**Background**

A specialist maker of warehouse vehicles sells through regional dealers to small factories and stores. Their customers move pallets between conveyors, floor places and low racks with a driver on every shift. They need a driverless counterbalanced pallet forklift: a truck that finds its own way, and has nothing beside or under the pallet but its forks. About 120 will be built a year. The dealers install and service it.

**Goals**

- Carry 1,000 kg at a load centre of 500 mm, with a restoring moment at least 1.5 times the load's.
- Lift by at least 1,400 mm, laden, in at most 20 s.
- Travel at 1.3 m/s or more on main routes, and climb dry concrete ramps of 5 %.
- Work 7 hours on a charge at an average of 600 W.
- One technician with hand tools can open the drive compartment, and move the battery onto a trolley without a hoist.
- Works cost of at most €28,000.

**Constraints**

- At most 3,000 mm long with forks, 1,050 mm wide and 2,550 mm high at any fork height, for the customers' lifts and doors.
- At most 2,200 kg unladen, for upper floors.
- Takes EN 13698-1 pallets, 1,200 x 800 x 144 mm, from the end and from the side.
- Fork carriage to ISO 2328 class 2A, so that dealers can hang standard forks.
- 24 V supply. The docks in use have two brushes, one above the other, 80 mm apart, their middle 232 mm above the floor, on the truck's left as it faces the load. They give 100 A.
- Indoors, on dry, level concrete apart from the ramps.
- Safety to ISO 3691-4.

## Design

## What the load does to a short truck

The fork face lies 200 mm ahead of the load axle, so the load's centre is 700 mm ahead and tips with 1,000 x 0.7 = 700 kg m. The brief asks for 1,050 kg m against it within 2,200 kg.

One driven and steered wheel stands at the rear, 1,075 mm behind two plain load wheels. I weigh this against two driven wheels at the front, where the laden truck has most grip. Two vertical drive units with 262 mm cases beside a 600 mm mast make 1,124 mm, over the width limit, and a second drive costs more. The price of one rear wheel is grip: laden, it keeps about 460 kg.

## Where each kilogram works hardest

The counterweight is 776 kg of flame-cut S235 plate: four 40 mm slabs behind the battery, and three pairs of weights round the drive wheel. A cast block needs a pattern, which 120 trucks a year repay slowly, and iron is lighter than steel.

The side rails are hollow, 140 x 80 x 8 mm. Solid rails would add 96 kg at a lever of 0.49 m. About 41 kg near the drive wheel, at 1.15 m, gives the same moment.

With 460 kg left on the drive wheel, the truck's own moment is 460 x 1.075 + 700 = 1,194 kg m, or 1.7 times the load's.

## Lifting 1,550 mm under a fixed roof

At 1,400 mm of lift the upper mast rollers stand 1,830 mm high. A fixed mast therefore fits under 2,550 mm, and a telescopic one would only add channels, rollers and cost. Mine ends at 2,080 mm, and the navigation lidar over it at 2,300 mm.

One ram of 775 mm stroke lifts two sheaves, and two leaf chains double its travel. A direct ram needs twice the stroke. With the forks down its gland would stand 1,857 mm high, about 1.4 m above the carriage that it has to push.

Load and carriage weigh about 1,180 kg, and the ram 17 kg. The 50 mm bore needs (2 x 1,180 + 17) x 9.81 / 1,963 mm² = 119 bar at rest, and with friction an estimated 126 to 138 bar while it rises. The pump's relief valve is set to 155 bar, and above 145 bar a sensor allows only lowering. That leaves 7 bar at worst, so the friction must be measured before the limit is fixed. At 5.5 l/min the forks rise at about 92 mm/s. Each chain carries 5.8 kN against a breaking load of 44.5 kN, which is 7.7 times as much; lift chains need 5.

The unguided crosshead is the weak spot. As a cantilever of 904 mm the rod buckles at 52 kN, 2.2 times its 23.3 kN. The barrel's give lowers that, so it needs a test. About 3.5 is usual for cylinders, and the chains should give more. At full lift they run from the sheaves 160 mm down to the carriage and 1,118 mm down to the mast, so they pull a swaying crosshead toward a point 2 / (1/160 + 1/1,118) = 280 mm below the sheaves' shaft. Even a pull toward the rod's foot, 904 mm down, would raise the buckling force fourfold, to 4 x 52 = 208 kN or 8.9 times the 23.3 kN. The test must show that the chains do steady it.

## Mast, trunnions and load wheels

At the trunnions the load bends the uprights with up to 9.81 kN x 690 mm = 6.8 kN m. Two channels of 120 x 40 x 15 mm have 141,000 mm³ together, which gives 48 MPa. The chains hold the carriage 622 mm behind the load's centre, so each roller presses a flange with 9.81 x 622 / (2 x 295) = 10.3 kN. Even at the flange's edge, 25 mm from its root and spread over 50 mm, that gives 10.3 kN x 25 mm / 1,875 mm³ = 137 MPa. S355 yields at 355 MPa, which leaves room for the carriage's own weight.

The mast hangs on two trunnions 413 mm above its foot screws. The load presses the foot against the chassis with 9.81 x 690 / 413 = 16.4 kN, so the screws there aren't pulled. Shims at the foot set the mast upright. A tilt cylinder would add hose, valve and cost, and pallets on level floors don't need it.

Laden, each load wheel carries about 12.2 kN. Its stub axle sees most at the post's face: 12.2 kN x 72.5 mm / 8,827 mm³ = 100 MPa in the 44.8 mm spigot, if the weld round its collar takes nothing. The outer 6208 bearing takes 8.5 kN. With a rating of 32.5 kN that is 56 million turns, about 7,000 hours laden at full speed.

## Driving, steering and stopping on one wheel

The bought drive unit gives 110 N m rated and 300 N m peak at a 230 mm wheel. Rolling on the level, at 1.5 % resistance, takes 50 N m. A 5 % ramp takes 2,940 x 9.81 x 0.065 x 0.115 = 216 N m, which the motor may give for a minute at most. That force needs a friction of 0.42 at the level wheel load, and 0.48 as the slope shifts weight. Dry concrete gives about 0.6.

Turning the standing wheel, empty, takes about 0.6 x 10.9 kN x 82 mm / 4 = 134 N m. The 2.39 N m servo through 199:1 gives 400 N m and 90°/s.

The spring brake holds 16 x 24 / 0.115 = 3.3 kN, which slows the laden truck at about 12 % of g. Drive end first about 140 kg shift onto the tyre, so it needs a friction of 3,340 / (600 x 9.81) = 0.57. That is close to dry concrete's 0.6, so the stop has to be measured and the scanners' fields set to suit. Forks first weight shifts off it, and I estimate 8 %, so forks-first travel is held to 0.3 m/s.

## Cables that turn with the wheel

The traction motor turns with the steering head. Its six cables wind 1.6 turns round the steering axis at a radius of 80 mm, between a clamp on the brake and one under the shelf. At full lock the radius goes to 69 or 95 mm, so they bend and don't twist. A slip ring for 200 A would cost more and wear.

The pump's hose and the mast's cables pass under the battery in one 63 mm conduit. An energy chain serves the carriage.

## Power and safety

The 24 V, 200 Ah battery holds 4.8 kWh, and a shift takes 7 x 0.6 = 4.2 kWh. Driving and lifting at rated power draw 218 A of its 300 A. All peaks together make 410 A for a few seconds, for which the battery gives 600 A and its plug carries 500 A.

Scanners look past both ends, a pressure-sensitive edge rings the bumper, and each fork tip has a sensor. A safety controller cuts drive torque, both contactors, the brake's supply and the holding valve.

It also senses the forks' spacing. A switch on the carriage sees the left fork only in its outermost notch, 360 mm from the middle. The right fork then stands at least 480 mm from it. A pallet's end takes the forks at 480 mm at most, and without play, so such a pallet is taken from the side. While the switch sees no fork, or its lead is broken, only lowering is allowed above 128 bar. That is 145 bar less 2 x 170 x 9.81 / 1,963 mm² = 17 bar, for the 170 kg by which an end-on load must be smaller.

## Making 120 a year

- **Frame, mast and carriage** are laser- or flame-cut plate and sawn sections, welded. The trunnion seats and the steering bearing's seat are milled after welding, because welding pulls them out of line.
- **Axles, wheel hubs and the cylinder's pieces** are turned from bar or tube.
- **Front cover, console and skirt** are vacuum-formed ABS. One-sided tools suit this volume, where injection moulds of this size would not. The cover's sides lean 1.2° to leave the tool.
- **Screen arch and lidar pod** are closed hollow shapes, so they are rotomoulded in HDPE and cut open.
- **Forks, drive, pump, slewing bearing and electronics** are bought, but for one output board.

## Building it, and opening it again

The chassis is welded first, then takes load wheels, charging block, pump and drive. Weights and controls go in before the mast. Cylinder, carriage and chains are lowered in from above. Pod, bumper, arch and cover follow, then battery, lid and forks.

The cover is the last of the shells, held by two hooks and three screws, so three screws open the drive bay. The battery, about 140 kg with its tray, rolls out sideways on eight rollers once the lid is off, its plug pulled and a latch swung up.

## Check against the brief

- **1,000 kg at 500 mm:** to be tested. Chains and mast hold by calculation, and so do the pressure, if its friction is as estimated, and the raised ram if the chains steady it.
- **Restoring moment 1.5:** met, 1.7.
- **Lift 1,400 mm in 20 s:** met, 1,550 mm; 1,400 mm takes about 18 s, as the last 30 mm are run at 10 mm/s.
- **1.3 m/s:** met drive end first, 1.45 m/s. Forks first it is 0.3 m/s, which suits approaches and not routes.
- **5 % ramp:** torque met; grip to be tested. Loads stay low on ramps.
- **7 hours at 600 W:** met on a new battery, with 0.6 kWh to spare. Once it has lost an eighth of its capacity, the truck must charge within the shift. Does the buyer accept that, or want a larger pack?
- **Service by one technician:** to be tested; the layout allows it.
- **Size:** met, 2,706 x 950 x 2,300 mm, forks up or down.
- **2,200 kg:** met, about 1,940 kg.
- **Pallets:** met, one way at a time. The forks are moved by hand, to 720 mm apart for the side and 360 mm for the end. From the side their tips reach 270 mm past the pallet, which needs free floor behind it. From the end a full pallet's centre lies at 600 mm, where the load plate should give 1,000 x 500 / 600 = 830 kg until tests allow more. No driver reads that plate, so the safety controller senses the forks' spacing and holds end-on pallets to 128 bar instead of 145, a limit still to be proved by test. It trips at an estimated 910 to 1,020 kg, so it must come down unless tests allow 1,020 kg end-on.
- **Class 2A carriage, 24 V, dock:** 24 V and dock met, with contacts 80 mm apart, their middle 232 mm up on the left, and a 125 A fuse for the 100 A; the carriage in size only, 407 mm over its lips. Standard forks hang on the carriage, but have no pocket for the tip sensor. The safety controller bars forks-first travel unless both tip sensors answer, so standard forks can't fetch pallets here, and dealers must order forks with sensors. Does the buyer accept that?
- **ISO 3691-4:** to be tested, with tipping and stopping first, and then the safety controller's two functions above.
- **Cost:** not costed; the pieces have to be priced against the €28,000 before release. The fixed mast, single drive, plate weights and one-sided tools serve it.

design.py (build123d, millimetres) builds the pieces and their assembly, and ends with product, the parts list, where each made piece names the folder of its shop programs. Its other words: bodies: what moves as one, the first standing still; joins: how the copies of a body hold; joints: a tree, each at 0 in the pose drawn; stops: copies that meet at the end of a range; couples: gears, screws, belts and cables; rolls: how it runs on the floor; cables: drawn only; order: each copy with the way it comes from, and how far; show: about six seconds of the product at work; along: threaded on before the wire is fixed; yearly: how many are made in a year; spec: the ratings, loads, sizes and flows of such a product; drives: what moves each axis; tools: tool points with their payload. Part 1 of 6:

FILE: design.py
"""Driverless counterbalanced pallet stacker, 1000 kg at 500 mm.

x runs across the truck, the forks point to +y, the yellow drive end to -y, and the load axle lies at y = 0.
The plates of a weldment and the shells of the front share the truck's datum, as their jigs and tools do.
"""
import functools
import math

from build123d import *


# Load wheels
WHEEL_D, WHEEL_W, WHEEL_X = 210, 85, 375
AXLE_Z = WHEEL_D / 2
HUB_D, BAND_D, CAP_D, CAP_T, CAP_CIRCLE = 140, 150, 126, 4, 100
WHEEL_BEARING = (40, 80, 18)  # 6208
SEAT_PRESS, SEAT_SLIDE = 0.01, 0.02  # a bearing's turning outer ring is pressed in, and its standing inner ring slides on
WHEEL_BEARINGS_AT = (3, 47)  # from the hub's inner face
AXLE_SPIGOT = 45
HUB_FLANGE, RETAINER_BORE, RETAINER_CIRCLE = 3, 100, 120  # the tyre lies between the hub's flange and a screwed ring
HUB_FACE = WHEEL_W + HUB_FLANGE
FENDER_R, FENDER_T, FENDER_W, FENDER_FROM, FENDER_TO = 113, 6, 105, 50, 207

# Chassis
FLOOR_Z, RAIL_TOP = 50, 190
RAIL_X, RAIL_T, RAIL_END = 345, 80, -90
RAIL_WALL, RAIL_R = 8, 12  # hollow section 140 x 80 to EN 10210, so that the weight lies over the drive wheel instead
POST_T, POST_TOP, POST_FRONT, POST_REAR = 40, 495, -55, 62
POST_X = RAIL_X - POST_T
POST_TIE_Z, POST_TIE_T = (412, 525), 12
PLATE, WALL_T, PANEL_T, LID_T, STAY_T = 20, 6, 4, 3, 6
BODY_X, BODY_TOP, EAVE_Z, ROOF_X, PANEL_TOP = 400, 925, 900, 345, 878
REAR_Y, MIDDLE_Y, BULKHEAD_Y = -385, -648, -868
FRONT_Y = BULKHEAD_Y - PLATE
BELLY_TOP = FLOOR_Z + PLATE
DUCT_X, DUCT_Z, DUCT_D = 240, 125, 63  # conduit for the hose and the mast's cables
WINDOW, WINDOW_Z, DECK_HOLE = (176, 56), 862, 60  # cable ways in the bulkhead and the deck
PLUG_WINDOW, SHELF_WINDOW = (110, 50), (172, 68)  # for the battery's plug in the middle wall, and for cables in the shelf
TREAD_SCREWS = [(x, y) for x in (-RAIL_X - RAIL_T / 2, RAIL_X + RAIL_T / 2) for y in (-178, -341)]
LID_SCREWS = [(x, MIDDLE_Y + 20) for x in (-288, 288)]
RUNNER_H, RUNNER_DEPTH, RUNNER_GAP = 10, 30, 200
TRAY_ROLLER, TRAY_ROLLERS_X = (26, 40), (-315, -105, 105, 315)  # the battery rolls out on them
ISOLATOR_AT, ISOLATOR, ISOLATOR_KNOB = (-799, 825), (72, 50), 56  # in the far side panel
LATCH_AT, LATCH_PIN, LATCH_T = (-698, 236), 32, 25
LATCH_GROOVE = (26, 20.5, 31.5)  # keeps the latch on its pin: diameter, from and to
SLAB_T, SLABS, SLAB_X, SLAB_TOP = 40, 4, 340, 690  # counterweight
SLAB_RELIEF = 15  # room for the welds round the belly plate
SLAB_BOLTS, SLAB_BOLT_L = [(x, 520) for x in (-180, 180)], 200  # they pass right through the bulkhead, however thick the plate is rolled
SLAB_EYES = (-322, 322)  # tapped for lifting eyes and the control tray

# Battery
TRAY_Z, TRAY_Y, TRAY_W, TRAY_END_T = RAIL_TOP + RUNNER_H + 2, -520, 246, 6
TRAY_INSIDE, TRAY_H, TRAY_T = 224, 480, 4
PACK = (700, TRAY_INSIDE - 6, 500)  # screwed to one wall of the tray, and clear of the other
PACK_SCREWS = [(x, z) for x in (-280, 280) for z in (100, 400)]

# Drive bay
SIDE_X, CHEEK_FRONT, PAN_Z, PAN_T = 393, -1160, 40, 6
DECK_Z, DECK_T = 346, 25
DECK_TOP = DECK_Z + DECK_T
# Counterweights under and on each corner of the drive deck: the outline, and the room left round the steering axis
NOSE_WEIGHT = [(60, -1112), (370, -1112), (370, -1185), (305, -1245), (60, -1278)], 360
DECK_WEIGHT = [(100, -1135), (255, -1135), (292, -1098), (292, -1052), (370, -1052), (370, -1165), (295, -1235), (100, -1256)], 376
KEEL_WEIGHT = [(80, -896), (212, -896), (212, -1078), (278, -1078), (278, -896), (366, -896), (366, -1152), (148, -1252), (80, -1252)], 340
WEIGHT_T, WEIGHT_HOLE, WEIGHT_BOLTS = 180, 19, [(205, -1190), (305, -1145)]
KEEL_T = 110
KEEL_Z = DECK_Z - WEIGHT_T - KEEL_T
SHELF_Z, SHELF_T = 814, 6
SHELF_TOP = SHELF_Z + SHELF_T
GRILLE_AT = (-997, 772)
FAN, FAN_HOLES = (80, 25), [(u, v) for u in (-35.75, 35.75) for v in (-35.75, 35.75)]  # the speaker has the same frame
CHARGE_Y, CHARGE_Z, CHARGE = -1005, 232, (200, 150, 25)
CONTACT, CONTACT_PITCH, CONTACT_SCREW = (165, 40, 8), 80, 61
CHARGE_SCREWS = [(u, 0) for u in (-80, 80)]
BUMPER_X, BUMPER_NOSE, BUMPER_CORNER, BUMPER_ANGLE, BUMPER_R = 450, -1412, -1270, 28, 60
BUMPER_FLAT = BUMPER_X - (BUMPER_CORNER - BUMPER_NOSE) / math.tan(math.radians(BUMPER_ANGLE))
RIM_T, RIM_H, EDGE_W = 5, 28, 22
EDGE_LEAD_X, EDGE_LEAD_Z = 45, 50
GUARD, GUARD_H, GUARD_T = [(365, -1160), (150, -1258)], 120, 2
BUMPER_SCREWS = [(y, 72) for y in (-915, -1029)]
BUMPER_LUG_H, BUMPER_SHIM = 45, 3  # the gap to each side of the chassis is shimmed

# Drive and steering unit
STEER_Y, DRIVE_D, DRIVE_W = -1075, 230, 82
DRIVE_Z = DRIVE_D / 2
MODULE, RING_TEETH, PINION_TEETH, GEAR_Z, GEAR_T, BACKLASH = 3, 112, 18, 290, 25, 0.2
PINION_X = -MODULE * (RING_TEETH + PINION_TEETH) / 2
SLEW_BORE, SLEW_RACE, SLEW_D, SLEW_H, SLEW_INNER_CIRCLE, SLEW_OUTER_CIRCLE = 210, 262, 314, 30, 236, 292
SLEW_Z = GEAR_Z + GEAR_T
PILOT_H, PILOT_PLAY, GEAR_BORE = 3, 0.15, 216  # pilots centre the bearing in the deck, the ring gear on the bearing and the gearbox in the gear
LAYSHAFT_X, FIRST_STAGE, SECOND_STAGE, PLANETARY = 84, 6, 4, 32
MOTOR_D, MOTOR_H, MOTOR_FLANGE, MOTOR_CIRCLE, BRAKE_H, ENCODER_H = 160, 280, 204, 182, 55, 32
WHEEL_CIRCLE, PINION_BORE, KEY = 80, 22, 6
REDUCER_H, REDUCER_PILOT, REDUCER_SCREW, SERVO_H, SERVO_CIRCLE = 110, 65, 35, 150, 90
STEERING, OVERRUN, DOG_ANGLE, DOG_R, DOG_T, DOG_SPACER, DECK_BORE = 90, 5, 29, 134.5, 25, 5, 252
FLAG_Z, HOME_R, HOME_L = DECK_TOP + 16, 172, 48
ANGLE_TOOTH, ANGLE_EAR = 47, 41  # the steering angle encoder's own pinion meshes with this tooth of the ring gear
ANGLE_TURN = 360 * ANGLE_TOOTH / RING_TEETH
ANGLE_AT = (-PINION_X * math.cos(math.radians(ANGLE_TURN)), -PINION_X * math.sin(math.radians(ANGLE_TURN)))
COIL_R, COIL_FROM, COIL_TO = 80, 270, 855  # the motor's cables wind freely round the steering axis between two clamps: radius, and degrees
CLAMP, CLAMP_WAYS, CLAMP_SCREWS = (32, 16, 63), [(10, 8), (10, 20), (10, 32), (5, 42), (5, 49), (5, 56)], (-11, 11)  # its size, each cable's diameter and height

# Mast
MAST_Y, MAST_X, MAST_TOP = 10, 300, 2080
CHANNEL = (120, 40, 15)
MAST_FRONT, MAST_REAR = MAST_Y - CHANNEL[0] / 2, MAST_Y + CHANNEL[0] / 2
FOOT_T = 25
FOOT_TOP = FLOOR_Z + FOOT_T
FOOT_SCREWS = [(x, 120) for x in (-225, -110, 110, 225)]
FOOT_SHIM, FOOT_HOLE, FOOT_WASHER = 4, 22, (17, 40, 6)  # 0 to 8 of shims set the mast upright, and the holes leave its foot 3 each way
CROSS_Y = MAST_FRONT - PLATE - FOOT_SHIM
ENCODER_WAY, SCANNER_WAY, TREAD_WAY, TREAD_WAY_D = (-171, 165), (168, 100), (275, -115), 32  # cable ways
MAST_DUCT, MAST_DUCT_Y, MAST_DUCT_Z, MAST_DUCT_WAY = (25, 50, 2), 15, (690, 1880), 16  # on the far upright's back
LOOP_Y, LOOP_R, LOOP_Z, LOOP_T = 92, 38, 270, 12  # energy chain behind that upright: the middle of its bend, and its thickness
LOOP_END, LOOP_LUG, LOOP_SCREWS = (13, 28, 30), (6, 60), (-9.5, 9.5)
REAR_SCANNER_Y, REAR_SCAN_Z = 96, 70  # it looks over the blades and under the carriage
TIE_Z, TIE_X = (775, 860), 290
TRUNNION_D, TRUNNION_Z = 45, 533
TRUNNION_PLAY, TRUNNION_LAND = 0.3, 16  # it bears on a short greased land, so it may lean 1 degree and slide 3.5 each way in its block
TRUNNION_FLANGE, TRUNNION_SPIGOT = (60, 4), (16, 6)  # the spigots' holes are drilled in line in the welded mast
BLOCK, BLOCK_T, BLOCK_SCREW, POST_THREAD = (104, 72), 35, 38, (12, 22)
DOWEL, DOWEL_OUT = (16, 24), 10  # takes the mast's pull from block to post
BRACKET_T, BRACKET_Z = 25, 1930
BAR, BAR_WALL, BAR_FRONT = 60, 4, -138
STOP_AT = (43, 2030)

# Lift
STROKE = 775
RAM_Y, BORE, BARREL_D, ROD_D = 22, 50, 63, 36
BARREL_Z, BARREL_TOP, GLAND_TOP, PORT_Z, BREATHER_Z = 135, 1050, 1082, 105, 993
PISTON_Z, PISTON_H, ROD_SOCKET = 150, 60, 15
GLAND_DEPTH = BARREL_TOP - PISTON_Z - PISTON_H - STROKE
HEAD, HEAD_Z, HEAD_SOCKET = (60, 70, 180), 1115, 30
SHEAVE_Z, SHEAVE_D, SHEAVE_W, SHEAVE_SHAFT = 1211, 126, 34, 35
SHEAVE_BEARING = (30, 72, 19)  # 6306
CHAIN_X, CHAIN_R, CHAIN_W, CHAIN_T = 66, 56, 24, 12
CHAIN_PITCH, CHAIN_PACK, CHAIN_PIN = 12.7, 4.2, 5.1  # leaf chain BL446 to ISO 4347: two plates to a pack
ANCHOR_HEAD, ANCHOR_SHANK, ANCHOR_THREAD, ANCHOR_PIN = 24, 120, 110, 18
FRONT_ANCHOR_Z, REAR_ANCHOR_Z = 850, 258

# Carriage to ISO 2328 class 2A (407 over the lips, lips 16 x 13, 76 under it), and forks
FORK, FORK_X, FORK_Z, FORK_TOP = (1070, 120, 40), 360, 15, 545
FORK_HEEL, FORK_TAPER, FORK_TIP = (25, 40), 520, 12
CARRIAGE_Y, CARRIAGE_T, CARRIAGE_X, CARRIAGE_Z, CARRIAGE_H = 135, 25, 420, FORK_Z + 76, 407
CARRIAGE_TOP, FORK_BACK = CARRIAGE_Z + CARRIAGE_H, CARRIAGE_Y + CARRIAGE_T
FORK_BAR_H, LIP, NOTCH_PITCH = 80, (16, 13), 60
NOTCHES = [s * k * NOTCH_PITCH for s in (-1, 1) for k in range(2, 7)]  # at 180 the forks enter an EN 13698-1 pallet's end with 47 to spare
FORK_STOP, FORK_STOP_SCREWS = (24, 66, 6), (-28, -52)
TIP_SENSOR, TIP_POCKET, TIP_ROOF, TIP_SCREWS = (36, 24, 8), (37, 32), 4, (-13, 13)
FORK_GROOVE, FORK_COVER, FORK_LEAD_Z = (6, 8), (12, 2.5), 222  # the tip sensor's lead lies in a groove that a steel strip closes
FORK_SOCKET, FORK_PLUG_TAIL = (12, 10), (18, 0, 8.5)  # that lead ends in a socket in the fork's back
PALLET_SENSOR, PALLET_SCREWS = (50, LIP[0], 12), (-18, 18)  # under the lower bar, where it sees a pallet's middle block or deck
FORK_SWITCH, FORK_SWITCH_GAP, FORK_SWITCH_PLATE = (12, 40), 2, (28, 40)  # beside the left stile; it sees the left fork in its outermost notch only
CHEEK_X, ROLLER_D, ROLLER_PIN, ROLLERS_Z = 215, 89.7, 45, (135, 430)
HOOK = (100, 42, 45)
CHEEK_EDGE = MAST_Y - 42
MAST_SWITCH, MAST_SWITCH_GAP = (18, 70), 4  # in the post tie; it sees the far cheek's edge up to a lift of 350
MAST_SWITCH_AT = (CHEEK_X + CARRIAGE_T / 2, 436)

# Shells of the front
SHELL, COVER_SHELL, CONSOLE_SHELL = 4, 3.5, 3.5  # walls
COVER_REAR, COVER_Z, COVER_TOP, COVER_FALL, COVER_DRAFT = -896, 284, 917, 2.5, 1.2
NOSE_Y, NOSE_Z, NOSE_R = -1294, 340, 1400
FACET_ANGLE, FACET_D, FACET_LEAN = 45, 1125, 5.5
SHOULDER_Z, SHOULDER_ANGLE = 886, 44
BAND_Z, BAND, BAND_SLOPE, BLEND = 356, 3, 16, 8
CONSOLE_X, CONSOLE_Z, NOTCH_Z, CONSOLE_BLEND = 330, 778, 794, 4
COVER_OPENING = [(369.5, COVER_REAR + 30), (369.5, -963), (320, -963), (320, -1077), (284, -1112), (265, -1160), (232, -1215)]
SIDE_OPENING = [(-987, 852), (-1056, 841), (-1077, 815), (-1084, 689), (-1095, 521), (-1102, 322), (-1168, 294)]  # routed square, as a bevel round it would lock in the tool
TRAY_OUTLINE = [(30, -925), (255, -918), (262, -1060), (185, -1110), (40, -1020)]
TRAY_Z_FLOOR, LOCK_Y, LOCK_Z = 884, -917, 906
TRAY_WALL = [(-24, 0), (-22, 0), (-14, 6), (-10, 12), (-3, 15), (10, 40)]  # out from the outline and up from the floor, with a step under the rim
PANEL_Y, PANEL_Z, PANEL_SLOPE, PANEL = -1164, 858, 59, (266, 86, 2)
PLINTH, PLINTH_BOW, PANEL_WELL = (280, 92, 7), 5, (312, 63)  # the panel stands on a plinth in a well: the well's width, and how far down it reaches
PANEL_SCREW, STOP_BUTTON_X, BUTTON_HOLE = 122, -84, 22.3
BUTTONS = [(x, v) for v in (21, -21) for x in (-35, 5, 45, 85)]
SHOULDER_STOP_Y = -1010
STRIP_Z, STRIP_ACROSS, STRIP_LEAN, STRIP, STRIP_SCREWS = 657, -574, 8, (190, 36, 7), (-75, 75)
LEDGE_Z, LEDGE, LEDGE_SLOPE, SKIRT_REAR = 234, 33, 40, -1168
SNOUT_X, SNOUT_Y, SLOT_Z, SLOT_H, SLOT_X, SCANNER_Y = 76, -1367, 124, 42, 378, -1324
SCANNER_BODY, SCANNER_EYE, SCANNER_SCREWS = 64, 20, [(u, v) for u in (-27, 27) for v in (-27, 27)]  # a cube, and the beam's height over it

# Screen arch
ARCH_X, LEG_X, ARCH_FRONT, ARCH_REAR, ARCH_FOOT = 368, 331, -960, -900, 880
ARCH_CORNER_Z, ARCH_CHAMFER, ARCH_TOP, ARCH_EDGE = 1337, 29, 1393, 6
SCREEN_BOX_Z, SCREEN_Z, SCREEN, SCREEN_T = (988, 1292), 1139, (440, 268, 4), 2
ARCH_Y, ARCH_MOULDED = (ARCH_FRONT + ARCH_REAR) / 2, ARCH_FOOT - 10  # the legs are moulded shut, and cut open
ARCH_POST, ARCH_POST_TOP, ARCH_SCREWS_Z = (20, 40, 3), 1280, (1020, 1260)
# The screen's box is screwed to the posts through spacers, on which the arch's legs slide: they have 4.5 to the posts and a seam of 4 to the box,
# against 3.3 a side that the moulding's shrinkage scatters. Sponge strips in the seams centre the arch
SEAM, SEAM_STRIP, ARCH_SPACER_D = 4, (6, 10, 290), 8
SCREEN_X = LEG_X - SEAM
LAMP, LAMP_Z = (64, 96, 20), 1163
LEAD_HOLE, POST_LEAD_Z, SCREEN_LEAD_Z = 20, 854, 1103

# Lidar pod
POD_X, POD_REAR, POD_SHOULDER, POD_Z, POD_EAVE, POD_TOP, POD_ROOF_X = 183, -69, -182, 2038, 2156, 2220, 90
POD_CHEEK, POD_NOSE, POD_SHELL = (105, -240), -288, 3
POD_BASE_Z, POD_BASE_T, POD_SCREW = 2040, 5, (-154, 2062)
POD_DECK = POD_BASE_Z + POD_BASE_T
POD_SLOT, POD_SLOT_Z, POD_NOTCH = (86, 20), 2160, (BAR_FRONT - 1, MAST_TOP + 1)
CAMERA, CAMERA_Y, CAMERA_SCREWS = (90, 25, 25), -258, (-22.5, 22.5)
LIDAR_Y, LIDAR_PLATE_Y, LIDAR_PLATE_Z, LIDAR_PLATE, LIDAR_CIRCLE, LIDAR_TOP = -213, -200, 2222, (100, 112, 20), 92, 2300
PILLARS = [(-36, -158), (36, -158), (-24, -244), (24, -244)]
BEACON_Y, BEACON_D = -230, 78

# Electrics: each unit's middle on its plate, and its length, width and height
POWER_PLATE, POWER_PLATE_AT = (530, 400, 6), (-115, 604)
POWER_SCREWS = [(u, v) for u in (-250, 250) for v in (-185, 185)]
CONTACTOR_SIZE = (64, 100, 50)
POWER_UNITS = {"Traction driver": ((-160, 70), (140, 190, 65)), "Steering driver": ((-175, -115), (110, 130, 40)), "Pump driver": ((195, -110), (124, 130, 40)),
               "Battery fuse block": ((224, 106), (70, 130, 50)), "Main contactor": ((148, 51), CONTACTOR_SIZE), "Second contactor": ((72, 51), CONTACTOR_SIZE),
               "Load fuse block": ((-20, 36), (100, 130, 50)), "Negative busbar": ((0, -52), (212, 30, 20)),
               "Charge contactor": ((35, -140), CONTACTOR_SIZE), "Precharge unit": ((110, 150), (40, 80, 25))}
STUD, STUD_PITCH = (8, 16), 32  # each power stud takes one lug or link, and a wall parts it from the next
LINK, LINK_HOLE = (44, 24, 4), 9.5  # copper links join the fuse blocks and the contactors between them: hole to hole, width and thickness
CONTROL_TRAY, CONTROL_TRAY_Y = (690, 196, 6), -766
CONTROL_UNITS = {"Navigation controller": ((-200, 0), (200, 170, 55)), "Safety controller": ((-53, 0), (86, 130, 100)), "Safety relay": ((17, 0), (45, 130, 100)),
                 "Converter": ((86, 0), (70, 150, 40))}
SOCKET, SOCKET_AT, SOCKET_SPACER, SOCKET_SCREWS = (70, 100, 33), (265, MIDDLE_Y - 2), 90, [(u, -48) for u in (-22, 22)]  # the battery's socket, from its mouth
PLUG_L, PLUG_TONGUE, PLUG_POLES = 75, (60, 30, 23), (-17, 17)
SOCKET_Z = SLAB_TOP + CONTROL_TRAY[2] + SOCKET_SPACER + SOCKET[2] / 2
COVER_BOX, COVER_BOX_Y, COVER_PLUG_AT, COVER_PLUG_SCREWS = (180, 38, 18), -1091, (95, -1005), [(u, -26) for u in (-14, 14)]
BOARD, BOARD_AT, BOARD_HOLES, STANDOFF = (90, 110, 1.6), (178, 0), [(u, v) for u in (-40, 40) for v in (-50, 50)], 12
BOARD_OUTPUTS, BOARD_SUPPLY, BOARD_SIGNALS = [(u, v) for u in (-39, 39) for v in (-30, -10, 10, 30)], (-20, 49), (12, 48)
PUMP_X, PUMP_Y, PUMP_Z, PUMP_EAR = 275, -965, 560, 85

X, Y, Z = Vector(1, 0, 0), Vector(0, 1, 0), Vector(0, 0, 1)
PITCH = {3: 0.5, 4: 0.7, 5: 0.8, 6: 1, 8: 1.25, 10: 1.5, 12: 1.75, 16: 2}
CLEAR = {3: 3.4, 4: 4.5, 5: 5.5, 6: 6.6, 8: 9, 10: 11, 12: 13.5, 16: 17.5}
ON_BASE = (Align.CENTER, Align.CENTER, Align.MIN)
CUT = Mode.SUBTRACT


# Features and places that many pieces share

def sin(a):
    return math.sin(math.radians(a))


def cos(a):
    return math.cos(math.radians(a))


def tan(a):
    return math.tan(math.radians(a))


def circle(d, count, start=0):
    return [(d / 2 * cos(start + 360 * k / count), d / 2 * sin(start + 360 * k / count)) for k in range(count)]


def level(spots, z):
    return [(x, y, z) for x, y in spots]


def both_sides(half):
    return [*half, *[(-x, y) for x, y in reversed(half) if x]]


def facing(at, way):
    return Plane(at, z_dir=way).location


def lengthwise(x):
    """A plate drawn in (y, z), its thickness running from x toward +x."""
    return Plane.YZ.offset(x).location


def crosswise(y):
    """A plate drawn in (x, z), its thickness running from y toward -y."""
    return Plane.XZ.offset(-y).location


def span(x0, x1, y0, y1, mode=Mode.ADD):
    with Locations(((x0 + x1) / 2, (y0 + y1) / 2)):
        Rectangle(abs(x1 - x0), abs(y1 - y0), mode=mode)


def discs(d, spots, mode=CUT):
    with Locations(*spots):
        Circle(d / 2, mode=mode)


def block(x0, x1, y0, y1, z0, z1, mode=Mode.ADD):
    with Locations(((x0 + x1) / 2, (y0 + y1) / 2, (z0 + z1) / 2)):
        Box(abs(x1 - x0), abs(y1 - y0), abs(z1 - z0), mode=mode)


def pegs(d, length, spots, way=Z, mode=Mode.ADD):
    with Locations(*[facing(p, way) for p in spots]):
        Cylinder(d / 2, length, align=ON_BASE, mode=mode)


def holes(d, depth, spots, way=-Z):
    pegs(d, depth, spots, way, CUT)


def tapped(d, depth, spots, way=-Z):
    """Blind tapped holes: the thread, and the tap drill four pitches deeper."""
    holes(d, depth, spots, way)
    holes(round(d - PITCH[d] + 0.01, 1), depth + 4 * PITCH[d], spots, way)


def countersunk(d, depth, spots, way=-Z):
    """Clearance holes for ISO 10642 heads."""
    holes(CLEAR[d], depth, spots, way)
    with Locations(*[facing(p, way) for p in spots]):
        Cone(1.12 * d, d / 2, 0.62 * d, align=ON_BASE, mode=CUT)


def turned(*outline):
    """The half section of a round piece, as (diameter, z) corners."""
    with BuildSketch(Plane.XZ) as section:
        Polygon(*[(d / 2, z) for d, z in outline], align=None)
    return section.sketch


def shave(at, normal, inset=0):
    """Takes away all that lies beyond a plane, which is moved in by inset."""
    normal = Vector(normal).normalized()
    split(bisect_by=Plane(Vector(at) - normal * inset, z_dir=normal), keep=Keep.BOTTOM)


def shave_both(at, normal, inset=0):
    at, normal = Vector(at), Vector(normal)
    for s in (1, -1):
        shave((s * at.X, at.Y, at.Z), (s * normal.X, normal.Y, normal.Z), inset)


def parallel(points, by):
    """An open line of straights, moved to its right."""
    ways = [(Vector(b) - Vector(a)).normalized() for a, b in zip(points, points[1:])]
    rights = [Vector(w.Y, -w.X) for w in ways]
    moves = [(a + b) / (1 + a.dot(b)) for a, b in zip([rights[0], *rights], [*rights, rights[-1]])]
    return [(p[0] + by * m.X, p[1] + by * m.Y) for p, m in zip(points, moves)]


def rounded(points, radius):
    with BuildSketch() as outline:
        Polygon(*points, align=None)
        fillet(outline.vertices(), radius)
    return outline.sketch


def sector(r, half):
    """A circle's sector that reaches half degrees to each side of +x."""
    low, high = [(r * cos(half), s * r * sin(half)) for s in (-1, 1)]
    with BuildSketch() as outline:
        with BuildLine():
            Polyline(low, (0, 0), high)
            ThreePointArc(high, (r, 0), low)
        make_face()
    return outline.sketch


def folded(inside, t, radius):
    """The section of a bent sheet: its inner line runs anticlockwise, and the metal lies outside it."""
    outside = parallel(inside, t)
    with BuildSketch() as section:
        with BuildLine():
            FilletPolyline(*inside, radius=radius)
            FilletPolyline(*outside, radius=radius + t)
            Line(inside[0], outside[0])
            Line(inside[-1], outside[-1])
        make_face()
    return section.sketch


def gear_outline(teeth):
    """20 degree involute teeth, one of them on +x."""
    pitch = MODULE * teeth / 2
    base, root, tip = pitch * cos(20), pitch - 1.25 * MODULE, pitch + MODULE
    involute = lambda r: math.degrees(math.tan(a := math.acos(min(base / r, 1))) - a)
    half = lambda r: math.degrees((math.pi * MODULE / 2 - BACKLASH) / (2 * pitch)) + involute(pitch) - involute(r)
    start, foot = max(base, root + 0.4 * MODULE), half(root)
    radii = (start, (start + tip) / 2, tip)
    at = lambda r, a: (r * cos(a), r * sin(a))
    with BuildSketch() as outline:
        with BuildLine():
            for k in range(teeth):
                a = 360 * k / teeth
                for s in (-1, 1):
                    Line(at(root, a + s * foot), at(start, a + s * half(start)))
                    ThreePointArc(*[at(r, a + s * half(r)) for r in radii])
                Line(at(tip, a - half(tip)), at(tip, a + half(tip)))
                Line(at(root, a + foot), at(root, a + 360 / teeth - foot))
        make_face()
    return outline.sketch


# Shells. Each body function gives the outer shape, or with inset the room inside it.

NOSE_CENTRE = Vector(0, NOSE_Y + NOSE_R, NOSE_Z)
FACET_WAY, FACET_ALONG = Vector(sin(FACET_ANGLE), -cos(FACET_ANGLE), 0), Vector(cos(FACET_ANGLE), sin(FACET_ANGLE), 0)
FACET_AT = FACET_WAY * FACET_D + Z * COVER_Z
FACET_NORMAL = FACET_WAY * cos(FACET_LEAN) + Z * sin(FACET_LEAN)
SIDE_NORMAL = Vector(cos(COVER_DRAFT), -sin(COVER_DRAFT), 0)
TOP_AT, TOP_NORMAL = Vector(0, COVER_REAR, COVER_TOP), Vector(0, -sin(COVER_FALL), cos(COVER_FALL))
SHOULDER_AT = Vector(BODY_X, COVER_REAR, SHOULDER_Z)
SHOULDER_NORMAL = Vector(sin(SHOULDER_ANGLE), -sin(COVER_FALL), cos(SHOULDER_ANGLE)).normalized()
PANEL_PLANE = Plane((0, PANEL_Y, PANEL_Z), x_dir=X, z_dir=(0, -sin(PANEL_SLOPE), cos(PANEL_SLOPE)))
RECESS_PLANE = Plane((0, -1255, 660), x_dir=X, z_dir=(0, -cos(13), sin(13)))
SLOT_RUN = 2 * SLOT_X
TOOL_REAR = COVER_REAR + 10


def on_facet(side):
    """The light strip's plane on the cover's corner facet, its y pointing up the strip."""
    at = FACET_AT + FACET_ALONG * STRIP_ACROSS + (Z - FACET_WAY * tan(FACET_LEAN)) * (STRIP_Z - COVER_Z)
    across = FACET_ALONG * cos(STRIP_LEAN) - FACET_NORMAL.cross(FACET_ALONG) * sin(STRIP_LEAN)
    flip = lambda v: Vector(side * v.X, v.Y, v.Z)
    return Plane(flip(at), x_dir=flip(across) * side, z_dir=flip(FACET_NORMAL))


def on_shoulder(side):
    at = SHOULDER_AT + Vector(-17, SHOULDER_STOP_Y - COVER_REAR, 0)
    at += Z * ((SHOULDER_AT - at).dot(SHOULDER_NORMAL) / SHOULDER_NORMAL.Z)
    return Plane((side * at.X, at.Y, at.Z), z_dir=(side * SHOULDER_NORMAL.X, SHOULDER_NORMAL.Y, SHOULDER_NORMAL.Z))


def creases(body, hollow):
    """The body's sharp inside or outside edges, but for those round the tool's mouth."""
    found, mouth = [], body.bounding_box().max.Y - 1
    for edge in body.edges().filter_by(lambda e: e.bounding_box().min.Y < mouth):
        at = edge.position_at(0.5)
        normals = [face.normal_at(at) for face in body.faces() if any(edge.is_same(e) for e in face.edges())]
        if normals[0].get_angle(normals[-1]) > 10 and body.is_inside(at + (normals[0] - normals[-1]).normalized() * 0.3) == hollow:
            found.append(edge)
    return found


def nose_ball(inset):
    with BuildPart() as ball:
        with Locations(NOSE_CENTRE):
            Sphere(NOSE_R - inset, rotation=(0, 0, 90))
    return ball.part


def front_hull(front, facet, side, top):
    """The crowned front, the corner facets, the sides and the top, each moved in by its own amount."""
    with BuildPart() as hull:
        block(-BODY_X - 9, BODY_X + 9, NOSE_Y - 20, TOOL_REAR, COVER_Z - 80, COVER_TOP + 9)
        add(nose_ball(front), mode=Mode.INTERSECT)
        shave_both(FACET_AT, FACET_NORMAL, facet)
        shave_both((BODY_X, COVER_REAR, 0), SIDE_NORMAL, side)
        shave(TOP_AT, TOP_NORMAL, top)
    return hull.part


@functools.cache
def cover_body(inset):
    recess = [(-205, 190), (-126, -135), (126, -135), (205, 190)]
    underside = ((0, NOSE_Y, COVER_Z - 14), (0, -sin(6), -cos(6)))
    with BuildPart() as band:
        add(front_hull(inset - BAND, inset - BAND, inset, inset))
        shave(*underside, inset)
        shave((0, 0, BAND_Z + 60), Z)
        fillet(creases(band.part, False), BLEND - inset)
        r, run = NOSE_R - inset / cos(BAND_SLOPE), 200 * tan(BAND_SLOPE)
        revolve(Pos(0, NOSE_CENTRE.Y, BAND_Z) * Rot(0, 0, 90) * turned((0, -200), (2 * (r + run), -200), (2 * (r - run / 10), 20), (0, 20)), Axis(NOSE_CENTRE, Z), mode=Mode.INTERSECT)
        shave_both(FACET_AT + (Z - FACET_WAY * tan(FACET_LEAN)) * (BAND_Z - COVER_Z), FACET_WAY * cos(BAND_SLOPE) + Z * sin(BAND_SLOPE), inset)
    with BuildPart() as dish:
        loft([RECESS_PLANE.offset(h) * offset(rounded(recess, 40), 1.41 * inset + h, mode=Mode.PRIVATE) for h in (-30, 25)], ruled=True)
        add(nose_ball(inset + 6), mode=CUT)
    with BuildPart() as body:
        add(front_hull(inset, inset, inset, inset))
        shave_both(SHOULDER_AT, SHOULDER_NORMAL, inset)
        shave_both((395, -1140, 836), (0.8, -0.42, 0.43), inset)
        shave((0, -1150, 903), (0, -sin(25), cos(25)), inset)
        shave((0, 0, BAND_Z - 30), -Z)
        fillet([e for e in creases(body.part, False) if e.center().Z > BAND_Z], BLEND - inset)
        add(dish.part, mode=CUT)
        fillet(creases(body.part, True), BLEND + inset)
        fillet([e for e in creases(body.part, False) if e.center().Z > BAND_Z], BLEND - inset)
        add(band.part)
    return body.part


def cover_cutouts():
    """What the router takes out of the cover: the console's opening seen from above, and the side opening."""
    top = rounded(both_sides([*COVER_OPENING, (COVER_OPENING[-1][0], -1260)]), 10.5)
    rear, low = COVER_OPENING[0][1], COVER_Z - 20
    side = rounded([(rear, SIDE_OPENING[0][1]), *SIDE_OPENING, (SIDE_OPENING[-1][0], low), (rear, low)], 5)
    return top, side


def make_front_cover():
    top, side = cover_cutouts()
    with BuildPart() as cover:
        add(cover_body(0))
        add(cover_body(COVER_SHELL), mode=CUT)
        shave((0, COVER_REAR, 0), Y)
        shave((0, 0, COVER_Z), -Z)
        extrude(Plane.XY.offset(NOTCH_Z) * top, COVER_TOP, mode=CUT)
        extrude(Plane.YZ * side, BODY_X + 9, both=True, mode=CUT)
        for s in (-1, 1):
            shoulder, strip = on_shoulder(s), on_facet(s)
            holes(BUTTON_HOLE, SHELL + 2, [shoulder.origin + shoulder.z_dir], -shoulder.z_dir)
            holes(CLEAR[4], SHELL + 2, [strip.from_local_coords((0, v, 1)) for v in STRIP_SCREWS], -strip.z_dir)
            holes(9, SHELL + 2, [strip.origin + strip.z_dir], -strip.z_dir)
    return cover.part


def plinth_outline(grow, drop):
    """Its ends are bowed, and its lower side lies drop further down."""
    x, v = PLINTH[0] / 2 + grow, PLINTH[1] / 2 + grow
    with BuildSketch() as outline:
        with BuildLine():
            for s in (-1, 1):
                ThreePointArc((s * x, v), (s * (x + PLINTH_BOW), -drop / 2), (s * x, -v - drop))
            Line((-x, v), (x, v))
            Line((-x, -v - drop), (x, -v - drop))
        make_face()
    return outline.sketch


def panel_well(inset):
    """The hollow round the panel's plinth; the plinth's lower side is shallow, to leave the tool upward."""
    deep, mitre = PLINTH[2], inset * tan(22.5)
    with BuildPart() as well:
        for h in (-deep, 1):
            with BuildSketch(PANEL_PLANE.offset(h - inset)):
                grow = deep + h + mitre
                span(-PANEL_WELL[0] / 2 - grow, PANEL_WELL[0] / 2 + grow, -PANEL_WELL[1] - grow, 130)
        loft()
        loft([PANEL_PLANE.offset(h - inset) * plinth_outline(-h - mitre, -h + mitre - inset * tan(13)) for h in (-deep - 1, 2)], mode=CUT)
    return well.part


@functools.cache
def console_body(inset):
    """It lies under the cover's opening, and is bonded to the cover along its top."""
    tray = parallel([(grow, TRAY_Z_FLOOR + h) for grow, h in TRAY_WALL], inset)[1:]
    dimple = parallel([(0, LOCK_Z), (10, LOCK_Z), (21, LOCK_Z + 10)], inset)
    with BuildPart() as body:
        add(front_hull(inset + 11, inset + COVER_SHELL + 1, inset, inset + COVER_SHELL + 0.1))
        shave((0, -1150, 903), (0, -sin(25), cos(25)), inset + COVER_SHELL + 1)
        shave_both((CONSOLE_X + 8, 0, COVER_TOP), (cos(8), 0, sin(8)), inset)
        shave((0, 0, CONSOLE_Z - 10), -Z)
        for s in (-1, 1):
            outline = rounded([(s * x, y) for x, y in TRAY_OUTLINE], 45)
            loft([Plane.XY.offset(z) * offset(outline, grow, mode=Mode.PRIVATE) for grow, z in tray], ruled=True, mode=CUT)
        revolve(Pos(0, LOCK_Y) * turned(*[(2 * r, z) for r, z in dimple], (0, dimple[-1][1])), Axis((0, LOCK_Y, 0), Z), mode=CUT)
        for h in (-inset, 45):
            with BuildSketch(PANEL_PLANE.offset(h)):
                Rectangle(PANEL_WELL[0] + 2 * (PLINTH[2] + h + inset + inset * tan(22.5)), 260)
        loft(mode=CUT)
        add(panel_well(inset), mode=CUT)
        fillet(creases(body.part, True), CONSOLE_BLEND + inset)
    return body.part


def panel_holes(h):
    holes(BUTTON_HOLE, 9, [(STOP_BUTTON_X, 0, h), *level(BUTTONS, h)])
    holes(CLEAR[5], 9, [(u, 0, h) for u in (-PANEL_SCREW, PANEL_SCREW)])


def make_console():
    with BuildPart() as console:
        add(console_body(0))
        add(console_body(CONSOLE_SHELL), mode=CUT)
        shave_both((CONSOLE_X, 0, 0), X)
        shave((0, COVER_REAR, 0), Y)
        shave((0, 0, CONSOLE_Z), -Z)
        holes(CLEAR[6], 6, [(0, LOCK_Y, LOCK_Z + 1)])
        with Locations(PANEL_PLANE.location):
            panel_holes(1)
    return console.part


def make_button_panel():
    with BuildPart() as panel:
        with BuildSketch():
            RectangleRounded(*PANEL[:2], 8)
        extrude(amount=PANEL[2])
        panel_holes(PANEL[2])
    return panel.part


@functools.cache
def skirt_body(inset):
    """A band under the cover, a sloping ledge round a fuller foot, and a snout over the scanner."""
    low, high, r = PAN_Z - 60, COVER_Z + 60, NOSE_R - 1
    ledge = parallel([(r + 120, low), (r + 120, LEDGE_Z - 120 * tan(LEDGE_SLOPE)), (r, LEDGE_Z), (r, high)], -inset)
    with BuildPart() as facets:
        with BuildSketch(Plane(FACET_WAY * (FACET_D - 1 - r), x_dir=FACET_WAY, z_dir=FACET_WAY.cross(Z))):
            Polygon((0, low), *ledge, (0, high), align=None)
        extrude(amount=1500, both=True)
    with BuildPart() as snout:
        block(-200, 200, SNOUT_Y + inset, NOSE_Y + 20, low - 1, high + 1)
        shave_both((SNOUT_X, SNOUT_Y, 0), (sin(38), -cos(38), 0), inset)
    with BuildPart() as foot:
        pegs(2 * (r + LEDGE - inset), high - low + 2, [(0, NOSE_CENTRE.Y, low - 1)])
        shave_both(FACET_WAY * (FACET_D - 1 + LEDGE), FACET_WAY, inset)
        add(snout.part)
    with BuildPart() as body:
        with BuildSketch(Plane.YZ):
            Polygon((NOSE_CENTRE.Y, low), *[(NOSE_CENTRE.Y - d, z) for d, z in ledge], (NOSE_CENTRE.Y, high), align=None)
            mirror(about=Plane.YZ.offset(NOSE_CENTRE.Y), mode=Mode.REPLACE)
        revolve(axis=Axis(NOSE_CENTRE, Z))
        shave((0, SKIRT_REAR + 10, 0), Y)
        add(facets.part, mode=Mode.INTERSECT)
        add(mirror(facets.part, Plane.YZ, mode=Mode.PRIVATE), mode=Mode.INTERSECT)
        add(foot.part, mode=Mode.INTERSECT)
        shave_both((SIDE_X + PANEL_T, SKIRT_REAR, 0), SIDE_NORMAL, inset)
        shave((0, SNOUT_Y, PAN_Z - 12), (0, -sin(8), -cos(8)), inset)
        shave((0, NOSE_Y, COVER_Z + 12), (0, -sin(8), cos(8)), inset)
        fillet(creases(body.part, True), BLEND + inset)
        fillet(creases(body.part, False), BLEND - inset)
    return body.part


def scanner_slot():
    with BuildSketch() as slot:
        with Locations((0, SLOT_Z)):
            SlotOverall(SLOT_RUN, SLOT_H)
    return slot.sketch


def make_skirt():
    with BuildPart() as skirt:
        add(skirt_body(0))
        add(skirt_body(SHELL), mode=CUT)
        shave((0, SKIRT_REAR, 0), Y)
        shave((0, 0, COVER_Z - 1), Z)
        shave((0, 0, PAN_Z + 1), -Z)
        extrude(crosswise(SKIRT_REAR) * scanner_slot(), 250, mode=CUT)
        holes(6, SHELL, [(EDGE_LEAD_X, SNOUT_Y, EDGE_LEAD_Z)], Y)
    return skirt.part


@functools.cache
def arch_body(inset):
    """Drawn in (x, z), its depth about the parting plane."""
    corner = (ARCH_X - ARCH_CHAMFER, ARCH_CORNER_Z + ARCH_CHAMFER)
    with BuildSketch() as outline:
        with BuildLine():
            Polyline(*both_sides([corner, (ARCH_X, ARCH_CORNER_Z), (ARCH_X, ARCH_MOULDED), (LEG_X, ARCH_MOULDED), (LEG_X, SCREEN_BOX_Z[1])]))
            ThreePointArc(corner, (0, ARCH_TOP), (-corner[0], corner[1]))
        make_face()
        fillet([v for v in outline.vertices() if abs(v.Y - SCREEN_BOX_Z[1]) > 1], ARCH_EDGE + 1)
        fillet([v for v in outline.vertices() if abs(v.Y - SCREEN_BOX_Z[1]) < 1], 2)
        if inset:
            offset(amount=-inset)
    with BuildPart() as body:
        extrude(outline.sketch, (ARCH_REAR - ARCH_FRONT) / 2 - inset, both=True)
        faces = body.faces().filter_by(Plane.XY)
        fillet([e for f in faces for e in f.edges()], ARCH_EDGE - inset)
    return body.part


ARCH_POST_X = (LEG_X + ARCH_X) / 2
ARCH_POST_FACE = ARCH_POST_X - ARCH_POST[0] / 2
LAMP_SCREWS, LAMP_INSERT_D = (-32, 32), 5


def make_screen_arch():
    with BuildPart() as arch:
        add(arch_body(0))
        add(arch_body(SHELL), mode=CUT)
        shave((0, ARCH_FOOT, 0), -Y)
        for s in (-1, 1):
            holes(ARCH_SPACER_D + 1, SHELL, [(s * LEG_X, z, 0) for z in ARCH_SCREWS_Z], s * X)
            holes(LEAD_HOLE, SHELL, [(s * LEG_X, SCREEN_LEAD_Z, 0)], s * X)
            holes(9, SHELL, [(s * ARCH_X, LAMP_Z, 0)], -s * X)
            holes(LAMP_INSERT_D, SHELL, [(s * ARCH_X, LAMP_Z + v, 0) for v in LAMP_SCREWS], -s * X)
    return arch.part


def pod_plan(inset):
    with BuildSketch() as plan:
        with BuildLine():
            Polyline(*both_sides([POD_CHEEK, (POD_X, POD_SHOULDER), (POD_X, POD_REAR)]))
            ThreePointArc(POD_CHEEK, (0, POD_NOSE), (-POD_CHEEK[0], POD_CHEEK[1]))
        make_face()
        fillet(plan.vertices(), 12)
        if inset:
            offset(amount=-inset)
    return plan.sketch


POD_FLOOR = POD_Z - 8  # moulded shut, and cut open


def pod_body(inset):
    with BuildPart() as body:
        extrude(Plane.XY.offset(POD_FLOOR + inset) * pod_plan(inset), POD_TOP - POD_FLOOR + 10)
        with BuildSketch(Plane.XZ):
            roof = [(POD_X + 20, POD_EAVE - 20 * (POD_TOP - POD_EAVE) / (POD_X - POD_ROOF_X)), (POD_ROOF_X, POD_TOP)]
            add(rounded([(POD_X + 20, POD_Z - 60), *parallel(both_sides(roof), -inset), (-POD_X - 20, POD_Z - 60)], 20 - inset))
        extrude(amount=-POD_NOSE + 10, mode=Mode.INTERSECT)
        fillet([e for e in body.edges() if e.bounding_box().min.Z > POD_EAVE - 10 and not (e.geom_type == GeomType.LINE and e.bounding_box().size.Y > 130)], 6 - inset)
    return body.part


def make_pod_shell():
    with BuildPart() as pod:
        add(pod_body(0))
        add(pod_body(POD_SHELL), mode=CUT)
        shave((0, 0, POD_Z), -Z)
        block(-POD_X, POD_X, POD_NOTCH[0], POD_REAR, POD_Z, POD_NOTCH[1], CUT)
        with BuildSketch(Plane.XZ.offset(-POD_NOSE)):
            with Locations((0, POD_SLOT_Z)):
                SlotOverall(*POD_SLOT, rotation=90)
        extrude(amount=-6, mode=CUT)
        holes(17, POD_SHELL, level(PILLARS, POD_TOP))
        holes(24, POD_SHELL, [(0, LIDAR_Y, POD_TOP)])
        for s in (-1, 1):
            holes(CLEAR[5], POD_SHELL, [(s * POD_X, *POD_SCREW)], -s * X)
    return pod.part


def make_camera_post():
    """Holds the obstacle camera behind the pod's slot"""
    with BuildPart() as post:
        with BuildSketch():
            span(-10, 10, POD_DECK - POD_SLOT_Z, CAMERA_SCREWS[1] + 10)
        extrude(amount=PANEL_T)
        holes(CLEAR[3], PANEL_T, [(0, v, PANEL_T) for v in CAMERA_SCREWS])
    return post.part


# Chassis: one weldment of cut plate and hollow section

RAIL_H, RAIL_Z = RAIL_TOP - FLOOR_Z, (FLOOR_Z + RAIL_TOP) / 2


def make_side_rail():
    """Drawn in (y, z); the mudguard closes its rear end."""
    with BuildPart() as rail:
        with BuildSketch(Plane.YZ.offset(FRONT_Y + WALL_T)):
            with Locations((RAIL_Z, RAIL_T / 2)):
                RectangleRounded(RAIL_H, RAIL_T, RAIL_R)
                RectangleRounded(RAIL_H - 2 * RAIL_WALL, RAIL_T - 2 * RAIL_WALL, RAIL_R - RAIL_WALL, mode=CUT)
        extrude(amount=RAIL_END - FRONT_Y - WALL_T)
        holes(2 * (FENDER_R + FENDER_T), RAIL_T, [(0, AXLE_Z, RAIL_T)])
        holes(10, RAIL_WALL, [(y, RAIL_TOP, RAIL_T / 2) for x, y in TREAD_SCREWS if x > 0], -Y)
    return rail.part


def make_rail_cap():
    with BuildPart() as cap:
        with BuildSketch():
            RectangleRounded(RAIL_T, RAIL_H, RAIL_R)
        extrude(amount=WALL_T)
    return cap.part


def make_mudguard():
    with BuildPart() as fender:
        with BuildSketch(Plane.XZ.rotated((0, 0, FENDER_FROM))):
            span(FENDER_R, FENDER_R + FENDER_T, 0, FENDER_W)
        revolve(axis=Axis.Z, revolution_arc=FENDER_TO - FENDER_FROM)
    return fender.part


def make_mast_post():
    """Its top is the seat of a trunnion block; both seats and their holes are machined in the welded chassis."""
    with BuildPart() as post:
        with BuildSketch():
            Polygon((POST_REAR, FLOOR_Z), (POST_REAR, POST_TOP), (POST_FRONT, POST_TOP), (POST_FRONT, RAIL_TOP + 45),
                    (POST_FRONT - 35, RAIL_TOP), (REAR_Y, RAIL_TOP), (REAR_Y, FLOOR_Z), align=None)
        extrude(amount=POST_T)
        holes(AXLE_SPIGOT, POST_T, [(0, AXLE_Z, POST_T)])
        tapped(*POST_THREAD, [(MAST_Y + u, POST_TOP, POST_T / 2) for u in (-BLOCK_SCREW, BLOCK_SCREW)], -Y)
        holes(DOWEL[0] - 0.02, DOWEL[1] - DOWEL_OUT, [(MAST_Y, POST_TOP, POST_T / 2)], -Y)
    return post.part


def make_post_tie():
    with BuildPart() as tie:
        with BuildSketch():
            span(-RAIL_X, RAIL_X, *POST_TIE_Z)
            discs(MAST_SWITCH[0] + 0.5, [MAST_SWITCH_AT])
        extrude(amount=POST_TIE_T)
    return tie.part


def foot_openings():
    discs(50, [(0, PORT_Z)])
    discs(22, [ENCODER_WAY, SCANNER_WAY])


def make_cross_plate():
    """The mast's foot is screwed to it"""
    with BuildPart() as plate:
        with BuildSketch():
            span(-POST_X, POST_X, FLOOR_Z, RAIL_TOP)
            foot_openings()
            discs(FOOT_HOLE, FOOT_SCREWS)
        extrude(amount=PLATE)
    return plate.part


def make_belly_plate():
    with BuildPart() as plate:
        with BuildSketch():
            span(-RAIL_X, RAIL_X, BULKHEAD_Y, REAR_Y)
        extrude(amount=PLATE)
    return plate.part


LID_INSIDE = parallel(both_sides([(BODY_X, PANEL_TOP + 2), (BODY_X, EAVE_Z), (ROOF_X, BODY_TOP)]), -LID_T)


def wall_outline(foot, half_width):
    """A cross wall: it stands between the rails, rests on them, and carries the lid."""
    roof = [(BODY_X - 8, PANEL_TOP), (BODY_X - 8, EAVE_Z - 3), (ROOF_X - 8, BODY_TOP - LID_T)]
    Polygon(*both_sides([(RAIL_X, foot), (RAIL_X, RAIL_TOP), (half_width, RAIL_TOP), (half_width, PANEL_TOP), *roof]), align=None)
    discs(DUCT_D + 0.4, [(DUCT_X, DUCT_Z)])


def make_rear_wall():
    with BuildPart() as wall:
        with BuildSketch():
            wall_outline(BELLY_TOP, BODY_X)
        extrude(amount=WALL_T)
    return wall.part


PLUG_WINDOW_AT, WINDOWS = (SOCKET_AT[0], SOCKET_Z), [(x, WINDOW_Z) for x in (-150, 150)]


def make_middle_wall():
    with BuildPart() as wall:
        with BuildSketch():
            wall_outline(BELLY_TOP, BODY_X - PANEL_T)
            discs(50, SLAB_BOLTS)
            with Locations(PLUG_WINDOW_AT):
                SlotOverall(*PLUG_WINDOW, mode=CUT)
        extrude(amount=WALL_T)
    return wall.part


POWER_PLACE = Pos(POWER_PLATE_AT[0], FRONT_Y, POWER_PLATE_AT[1]) * Rot(90, 0, 0)
POWER_SCREWS_AT = [(POWER_PLATE_AT[0] + u, POWER_PLATE_AT[1] + v) for u, v in POWER_SCREWS]
PUMP_SCREWS = [(PUMP_X + u, PUMP_Z + 35) for u in (-PUMP_EAR, PUMP_EAR)]


def make_bulkhead():
    with BuildPart() as wall:
        with BuildSketch():
            wall_outline(FLOOR_Z, BODY_X - PANEL_T)
            with Locations(*WINDOWS):
                SlotOverall(*WINDOW, mode=CUT)
        extrude(amount=PLATE)
        holes(16, PLATE, level(SLAB_BOLTS, PLATE))
        holes(6, PLATE, level(POWER_SCREWS_AT, PLATE))
        holes(10, PLATE, level(PUMP_SCREWS, PLATE))
    return wall.part


ISOLATOR_SCREWS = [(u, v) for u in (-29, 29) for v in (-29, 29)]


def control_side(isolator):
    with BuildPart() as panel:
        with BuildSketch():
            span(FRONT_Y + 2, MIDDLE_Y, RAIL_TOP, PANEL_TOP)
            discs(LATCH_PIN + 0.4, [LATCH_AT])
            if isolator:
                discs(ISOLATOR_KNOB + 2, [ISOLATOR_AT])
                discs(CLEAR[5], [(ISOLATOR_AT[0] + u, ISOLATOR_AT[1] + v) for u, v in ISOLATOR_SCREWS])
        extrude(amount=PANEL_T)
    return panel.part


def make_side_panel():
    return control_side(False)


def make_isolator_panel():
    return control_side(True)

def make_lid_bar():
    with BuildPart() as bar:
        block(-ROOF_X + 10, ROOF_X - 10, -20, 20, -PLATE, 0)
        holes(10, PLATE, [(x, 0, 0) for x, y in LID_SCREWS])
    return bar.part


TRAY_ROLLER_Z = TRAY_Z - TRAY_ROLLER[0] / 2


def make_battery_runner():
    """Hangs between the rails; its rollers stand 2 above it. Drawn in (x, z)"""
    top = RAIL_TOP + RUNNER_H
    with BuildPart() as runner:
        with BuildSketch():
            Polygon(*both_sides([(RAIL_X - 2, top - RUNNER_DEPTH), (RAIL_X - 2, RAIL_TOP), (BODY_X - 2, RAIL_TOP), (BODY_X - 2, top)]), align=None)
        extrude(amount=PLATE)
        holes(10, PLATE, [(x, TRAY_ROLLER_Z, PLATE) for x in TRAY_ROLLERS_X])
    return runner.part


def make_latch_pin():
    d, low, high = LATCH_GROOVE
    with BuildPart() as pin:
        revolve(turned((0, 0), (LATCH_PIN - 1, 0), (LATCH_PIN, 0.5), (LATCH_PIN, low), (d, low), (d, high), (LATCH_PIN, high),
                       (LATCH_PIN, LATCH_T + 11), (LATCH_PIN - 3, LATCH_T + 12.5), (22, LATCH_T + 12.5), (22, LATCH_T + 14), (20, LATCH_T + 15), (0, LATCH_T + 15)))
    return pin.part


def make_battery_latch():
    """Swings up to let the battery out sideways; a screw from above locks it in the groove of its pin."""
    with BuildPart() as latch:
        with BuildSketch():
            Polygon((95, 28), (-34, 28), (-34, -28), (30, -28), (46, RAIL_TOP - LATCH_AT[1]), (62, RAIL_TOP - LATCH_AT[1]), align=None)
        extrude(amount=LATCH_T)
        holes(LATCH_PIN + 0.5, LATCH_T, [(0, 0, LATCH_T)])
        holes(8, 20, [(0, 28, LATCH_T / 2)], -Y)
    return latch.part


def charge_openings():
    discs(56, [(CHARGE_Y + CONTACT_SCREW, CHARGE_Z + v * CONTACT_PITCH / 2) for v in (-1, 1)])


def bay_holes(t, bumper):
    holes(CLEAR[6], t, [(CHARGE_Y + u, CHARGE_Z + v, t) for u, v in CHARGE_SCREWS])
    holes(bumper, t, level(BUMPER_SCREWS, t))


def make_deck_cheek():
    """Carries the drive deck and the bumper"""
    with BuildPart() as cheek:
        with BuildSketch():
            Polygon((CHEEK_FRONT, PAN_Z + 2), (FRONT_Y, PAN_Z + 2), (FRONT_Y, DECK_Z), (CHEEK_FRONT + 70, DECK_Z), (CHEEK_FRONT + 70, COVER_Z + 16),
                    (CHEEK_FRONT, COVER_Z - 14), align=None)
            charge_openings()
        extrude(amount=PLATE)
        bay_holes(PLATE, 10)
    return cheek.part


def bay_side(charging):
    edge = parallel([(FRONT_Y, SIDE_OPENING[0][1]), *SIDE_OPENING], -2)
    with BuildPart() as side:
        with BuildSketch():
            Polygon(*edge[:-1], (SKIRT_REAR + 1, edge[-1][1] - 0.5), (SKIRT_REAR + 1, PAN_Z + 2), (FRONT_Y, PAN_Z + 2), align=None)
            with Locations(*[(-938.5 - 34.5 * k, 383 - 10 * k) for k in range(4)]):
                SlotOverall(60, 5, rotation=64, mode=CUT)
            with Locations(GRILLE_AT):
                for r, arc in ((13, 34), (22, 56), (31, 66)):
                    for k in range(4):
                        SlotArc(Edge.make_circle(r, start_angle=45 + 90 * k - arc / 2, end_angle=45 + 90 * k + arc / 2), PANEL_T, mode=CUT)
                Circle(3, mode=CUT)
            if charging:
                charge_openings()
        extrude(amount=PANEL_T)
        holes(4, PANEL_T, [(GRILLE_AT[0] + u, GRILLE_AT[1] + v, PANEL_T) for u, v in FAN_HOLES])  # for flush studs
        if charging:
            bay_holes(PANEL_T, CLEAR[16])
        else:
            holes(CLEAR[16], PANEL_T, level(BUMPER_SCREWS, PANEL_T))
    return side.part


def make_charging_side():
    return bay_side(True)


def make_plain_side():
    return bay_side(False)


SLEW_OUTER, SLEW_INNER = circle(SLEW_OUTER_CIRCLE, 8, 22.5), circle(SLEW_INNER_CIRCLE, 8, 22.5)
REDUCER_SCREWS = [(PINION_X + u, v) for u in (-REDUCER_SCREW, REDUCER_SCREW) for v in (-REDUCER_SCREW, REDUCER_SCREW)]
ANGLE_SCREWS = [(ANGLE_AT[0] + u, ANGLE_AT[1]) for u in (-ANGLE_EAR, ANGLE_EAR)]
DECK_HOLES = [(DUCT_X + 15, 15), (-310, 120), (196, 136)]
NOSE_SCREWS = [(s * x, y - STEER_Y) for s in (-1, 1) for x, y in WEIGHT_BOLTS]
DECK_FIXTURE = [(s * x, y) for s in (-1, 1) for x, y in ((120, 165), (160, -150))]  # holes by which it is held for milling


def pilot_recess(d, at, way):
    """It centres a ring, and has a lead-in."""
    holes(d, PILOT_H, [at], way)
    with Locations(facing(at, way)):
        Cone(d / 2 + 0.5, d / 2, 0.5, align=ON_BASE, mode=CUT)


def make_drive_deck():
    """About the steering axis; the stop dog swings in the wide part of its bore"""
    with BuildPart() as deck:
        with BuildSketch():
            Polygon(*both_sides([(SIDE_X - 8, FRONT_Y - STEER_Y), (SIDE_X - 8, -75), (250, -178)]), align=None)
            discs(DECK_BORE, [(0, 0)])
            add(sector(DOG_R + 1.5, STEERING + OVERRUN + DOG_ANGLE), mode=CUT)
            discs(REDUCER_PILOT, [(PINION_X, 0), ANGLE_AT])
            discs(DECK_HOLE, DECK_HOLES)
        extrude(amount=DECK_T)
        pilot_recess(SLEW_D, (0, 0, 0), Z)
        holes(CLEAR[10], DECK_T, level(SLEW_OUTER, DECK_T))
        holes(8, DECK_T, level(REDUCER_SCREWS, DECK_T))
        tapped(5, 10, level(ANGLE_SCREWS, DECK_T))
        holes(WEIGHT_HOLE, DECK_T, level(NOSE_SCREWS, DECK_T))
        holes(12.5, DECK_T, [(HOME_R, 0, DECK_T)])
        holes(CLEAR[6], DECK_T, level(DECK_FIXTURE, DECK_T))
    return deck.part


PANEL_STAY_Y, SHELF_WINDOWS = -1080, [(x, -945) for x in (-170, 170)]


def make_shelf():
    """Carries the arch and the console"""
    with BuildPart() as shelf:
        with BuildSketch():
            Polygon(*both_sides([(SIDE_X, FRONT_Y), (SIDE_X, -1050), (330, -1100)]), align=None)
            with Locations(*SHELF_WINDOWS):
                SlotOverall(*SHELF_WINDOW, mode=CUT)
        extrude(amount=SHELF_T)
        holes(5, SHELF_T, [((COIL_R + u) * cos(COIL_TO), STEER_Y + (COIL_R + u) * sin(COIL_TO), SHELF_T) for u in CLAMP_SCREWS])
        holes(5, SHELF_T, [(COVER_PLUG_AT[0] + u, COVER_PLUG_AT[1] + v, SHELF_T) for u, v in COVER_PLUG_SCREWS])
    return shelf.part


def make_arch_post():
    """Steel inside the arch's leg"""
    w, d, wall = ARCH_POST
    with BuildPart() as post:
        with BuildSketch():
            RectangleRounded(w, d, 1.5 * wall)
            RectangleRounded(w - 2 * wall, d - 2 * wall, 0.5 * wall, mode=CUT)
        extrude(amount=ARCH_POST_TOP - SHELF_TOP)
        holes(4, wall, [(-w / 2, 0, z - SHELF_TOP) for z in ARCH_SCREWS_Z], X)
        holes(LEAD_HOLE, wall, [(-w / 2, 0, z - SHELF_TOP) for z in (SCREEN_LEAD_Z, POST_LEAD_Z)], X)
        holes(12, wall, [(w / 2, 0, LAMP_Z - SHELF_TOP)], -X)
    return post.part


def make_console_pillar():
    with BuildPart() as pillar:
        Cylinder(8, LOCK_Z - CONSOLE_SHELL - SHELF_TOP, align=ON_BASE)
        tapped(6, 14, [(0, 0, LOCK_Z - CONSOLE_SHELL - SHELF_TOP)])
    return pillar.part
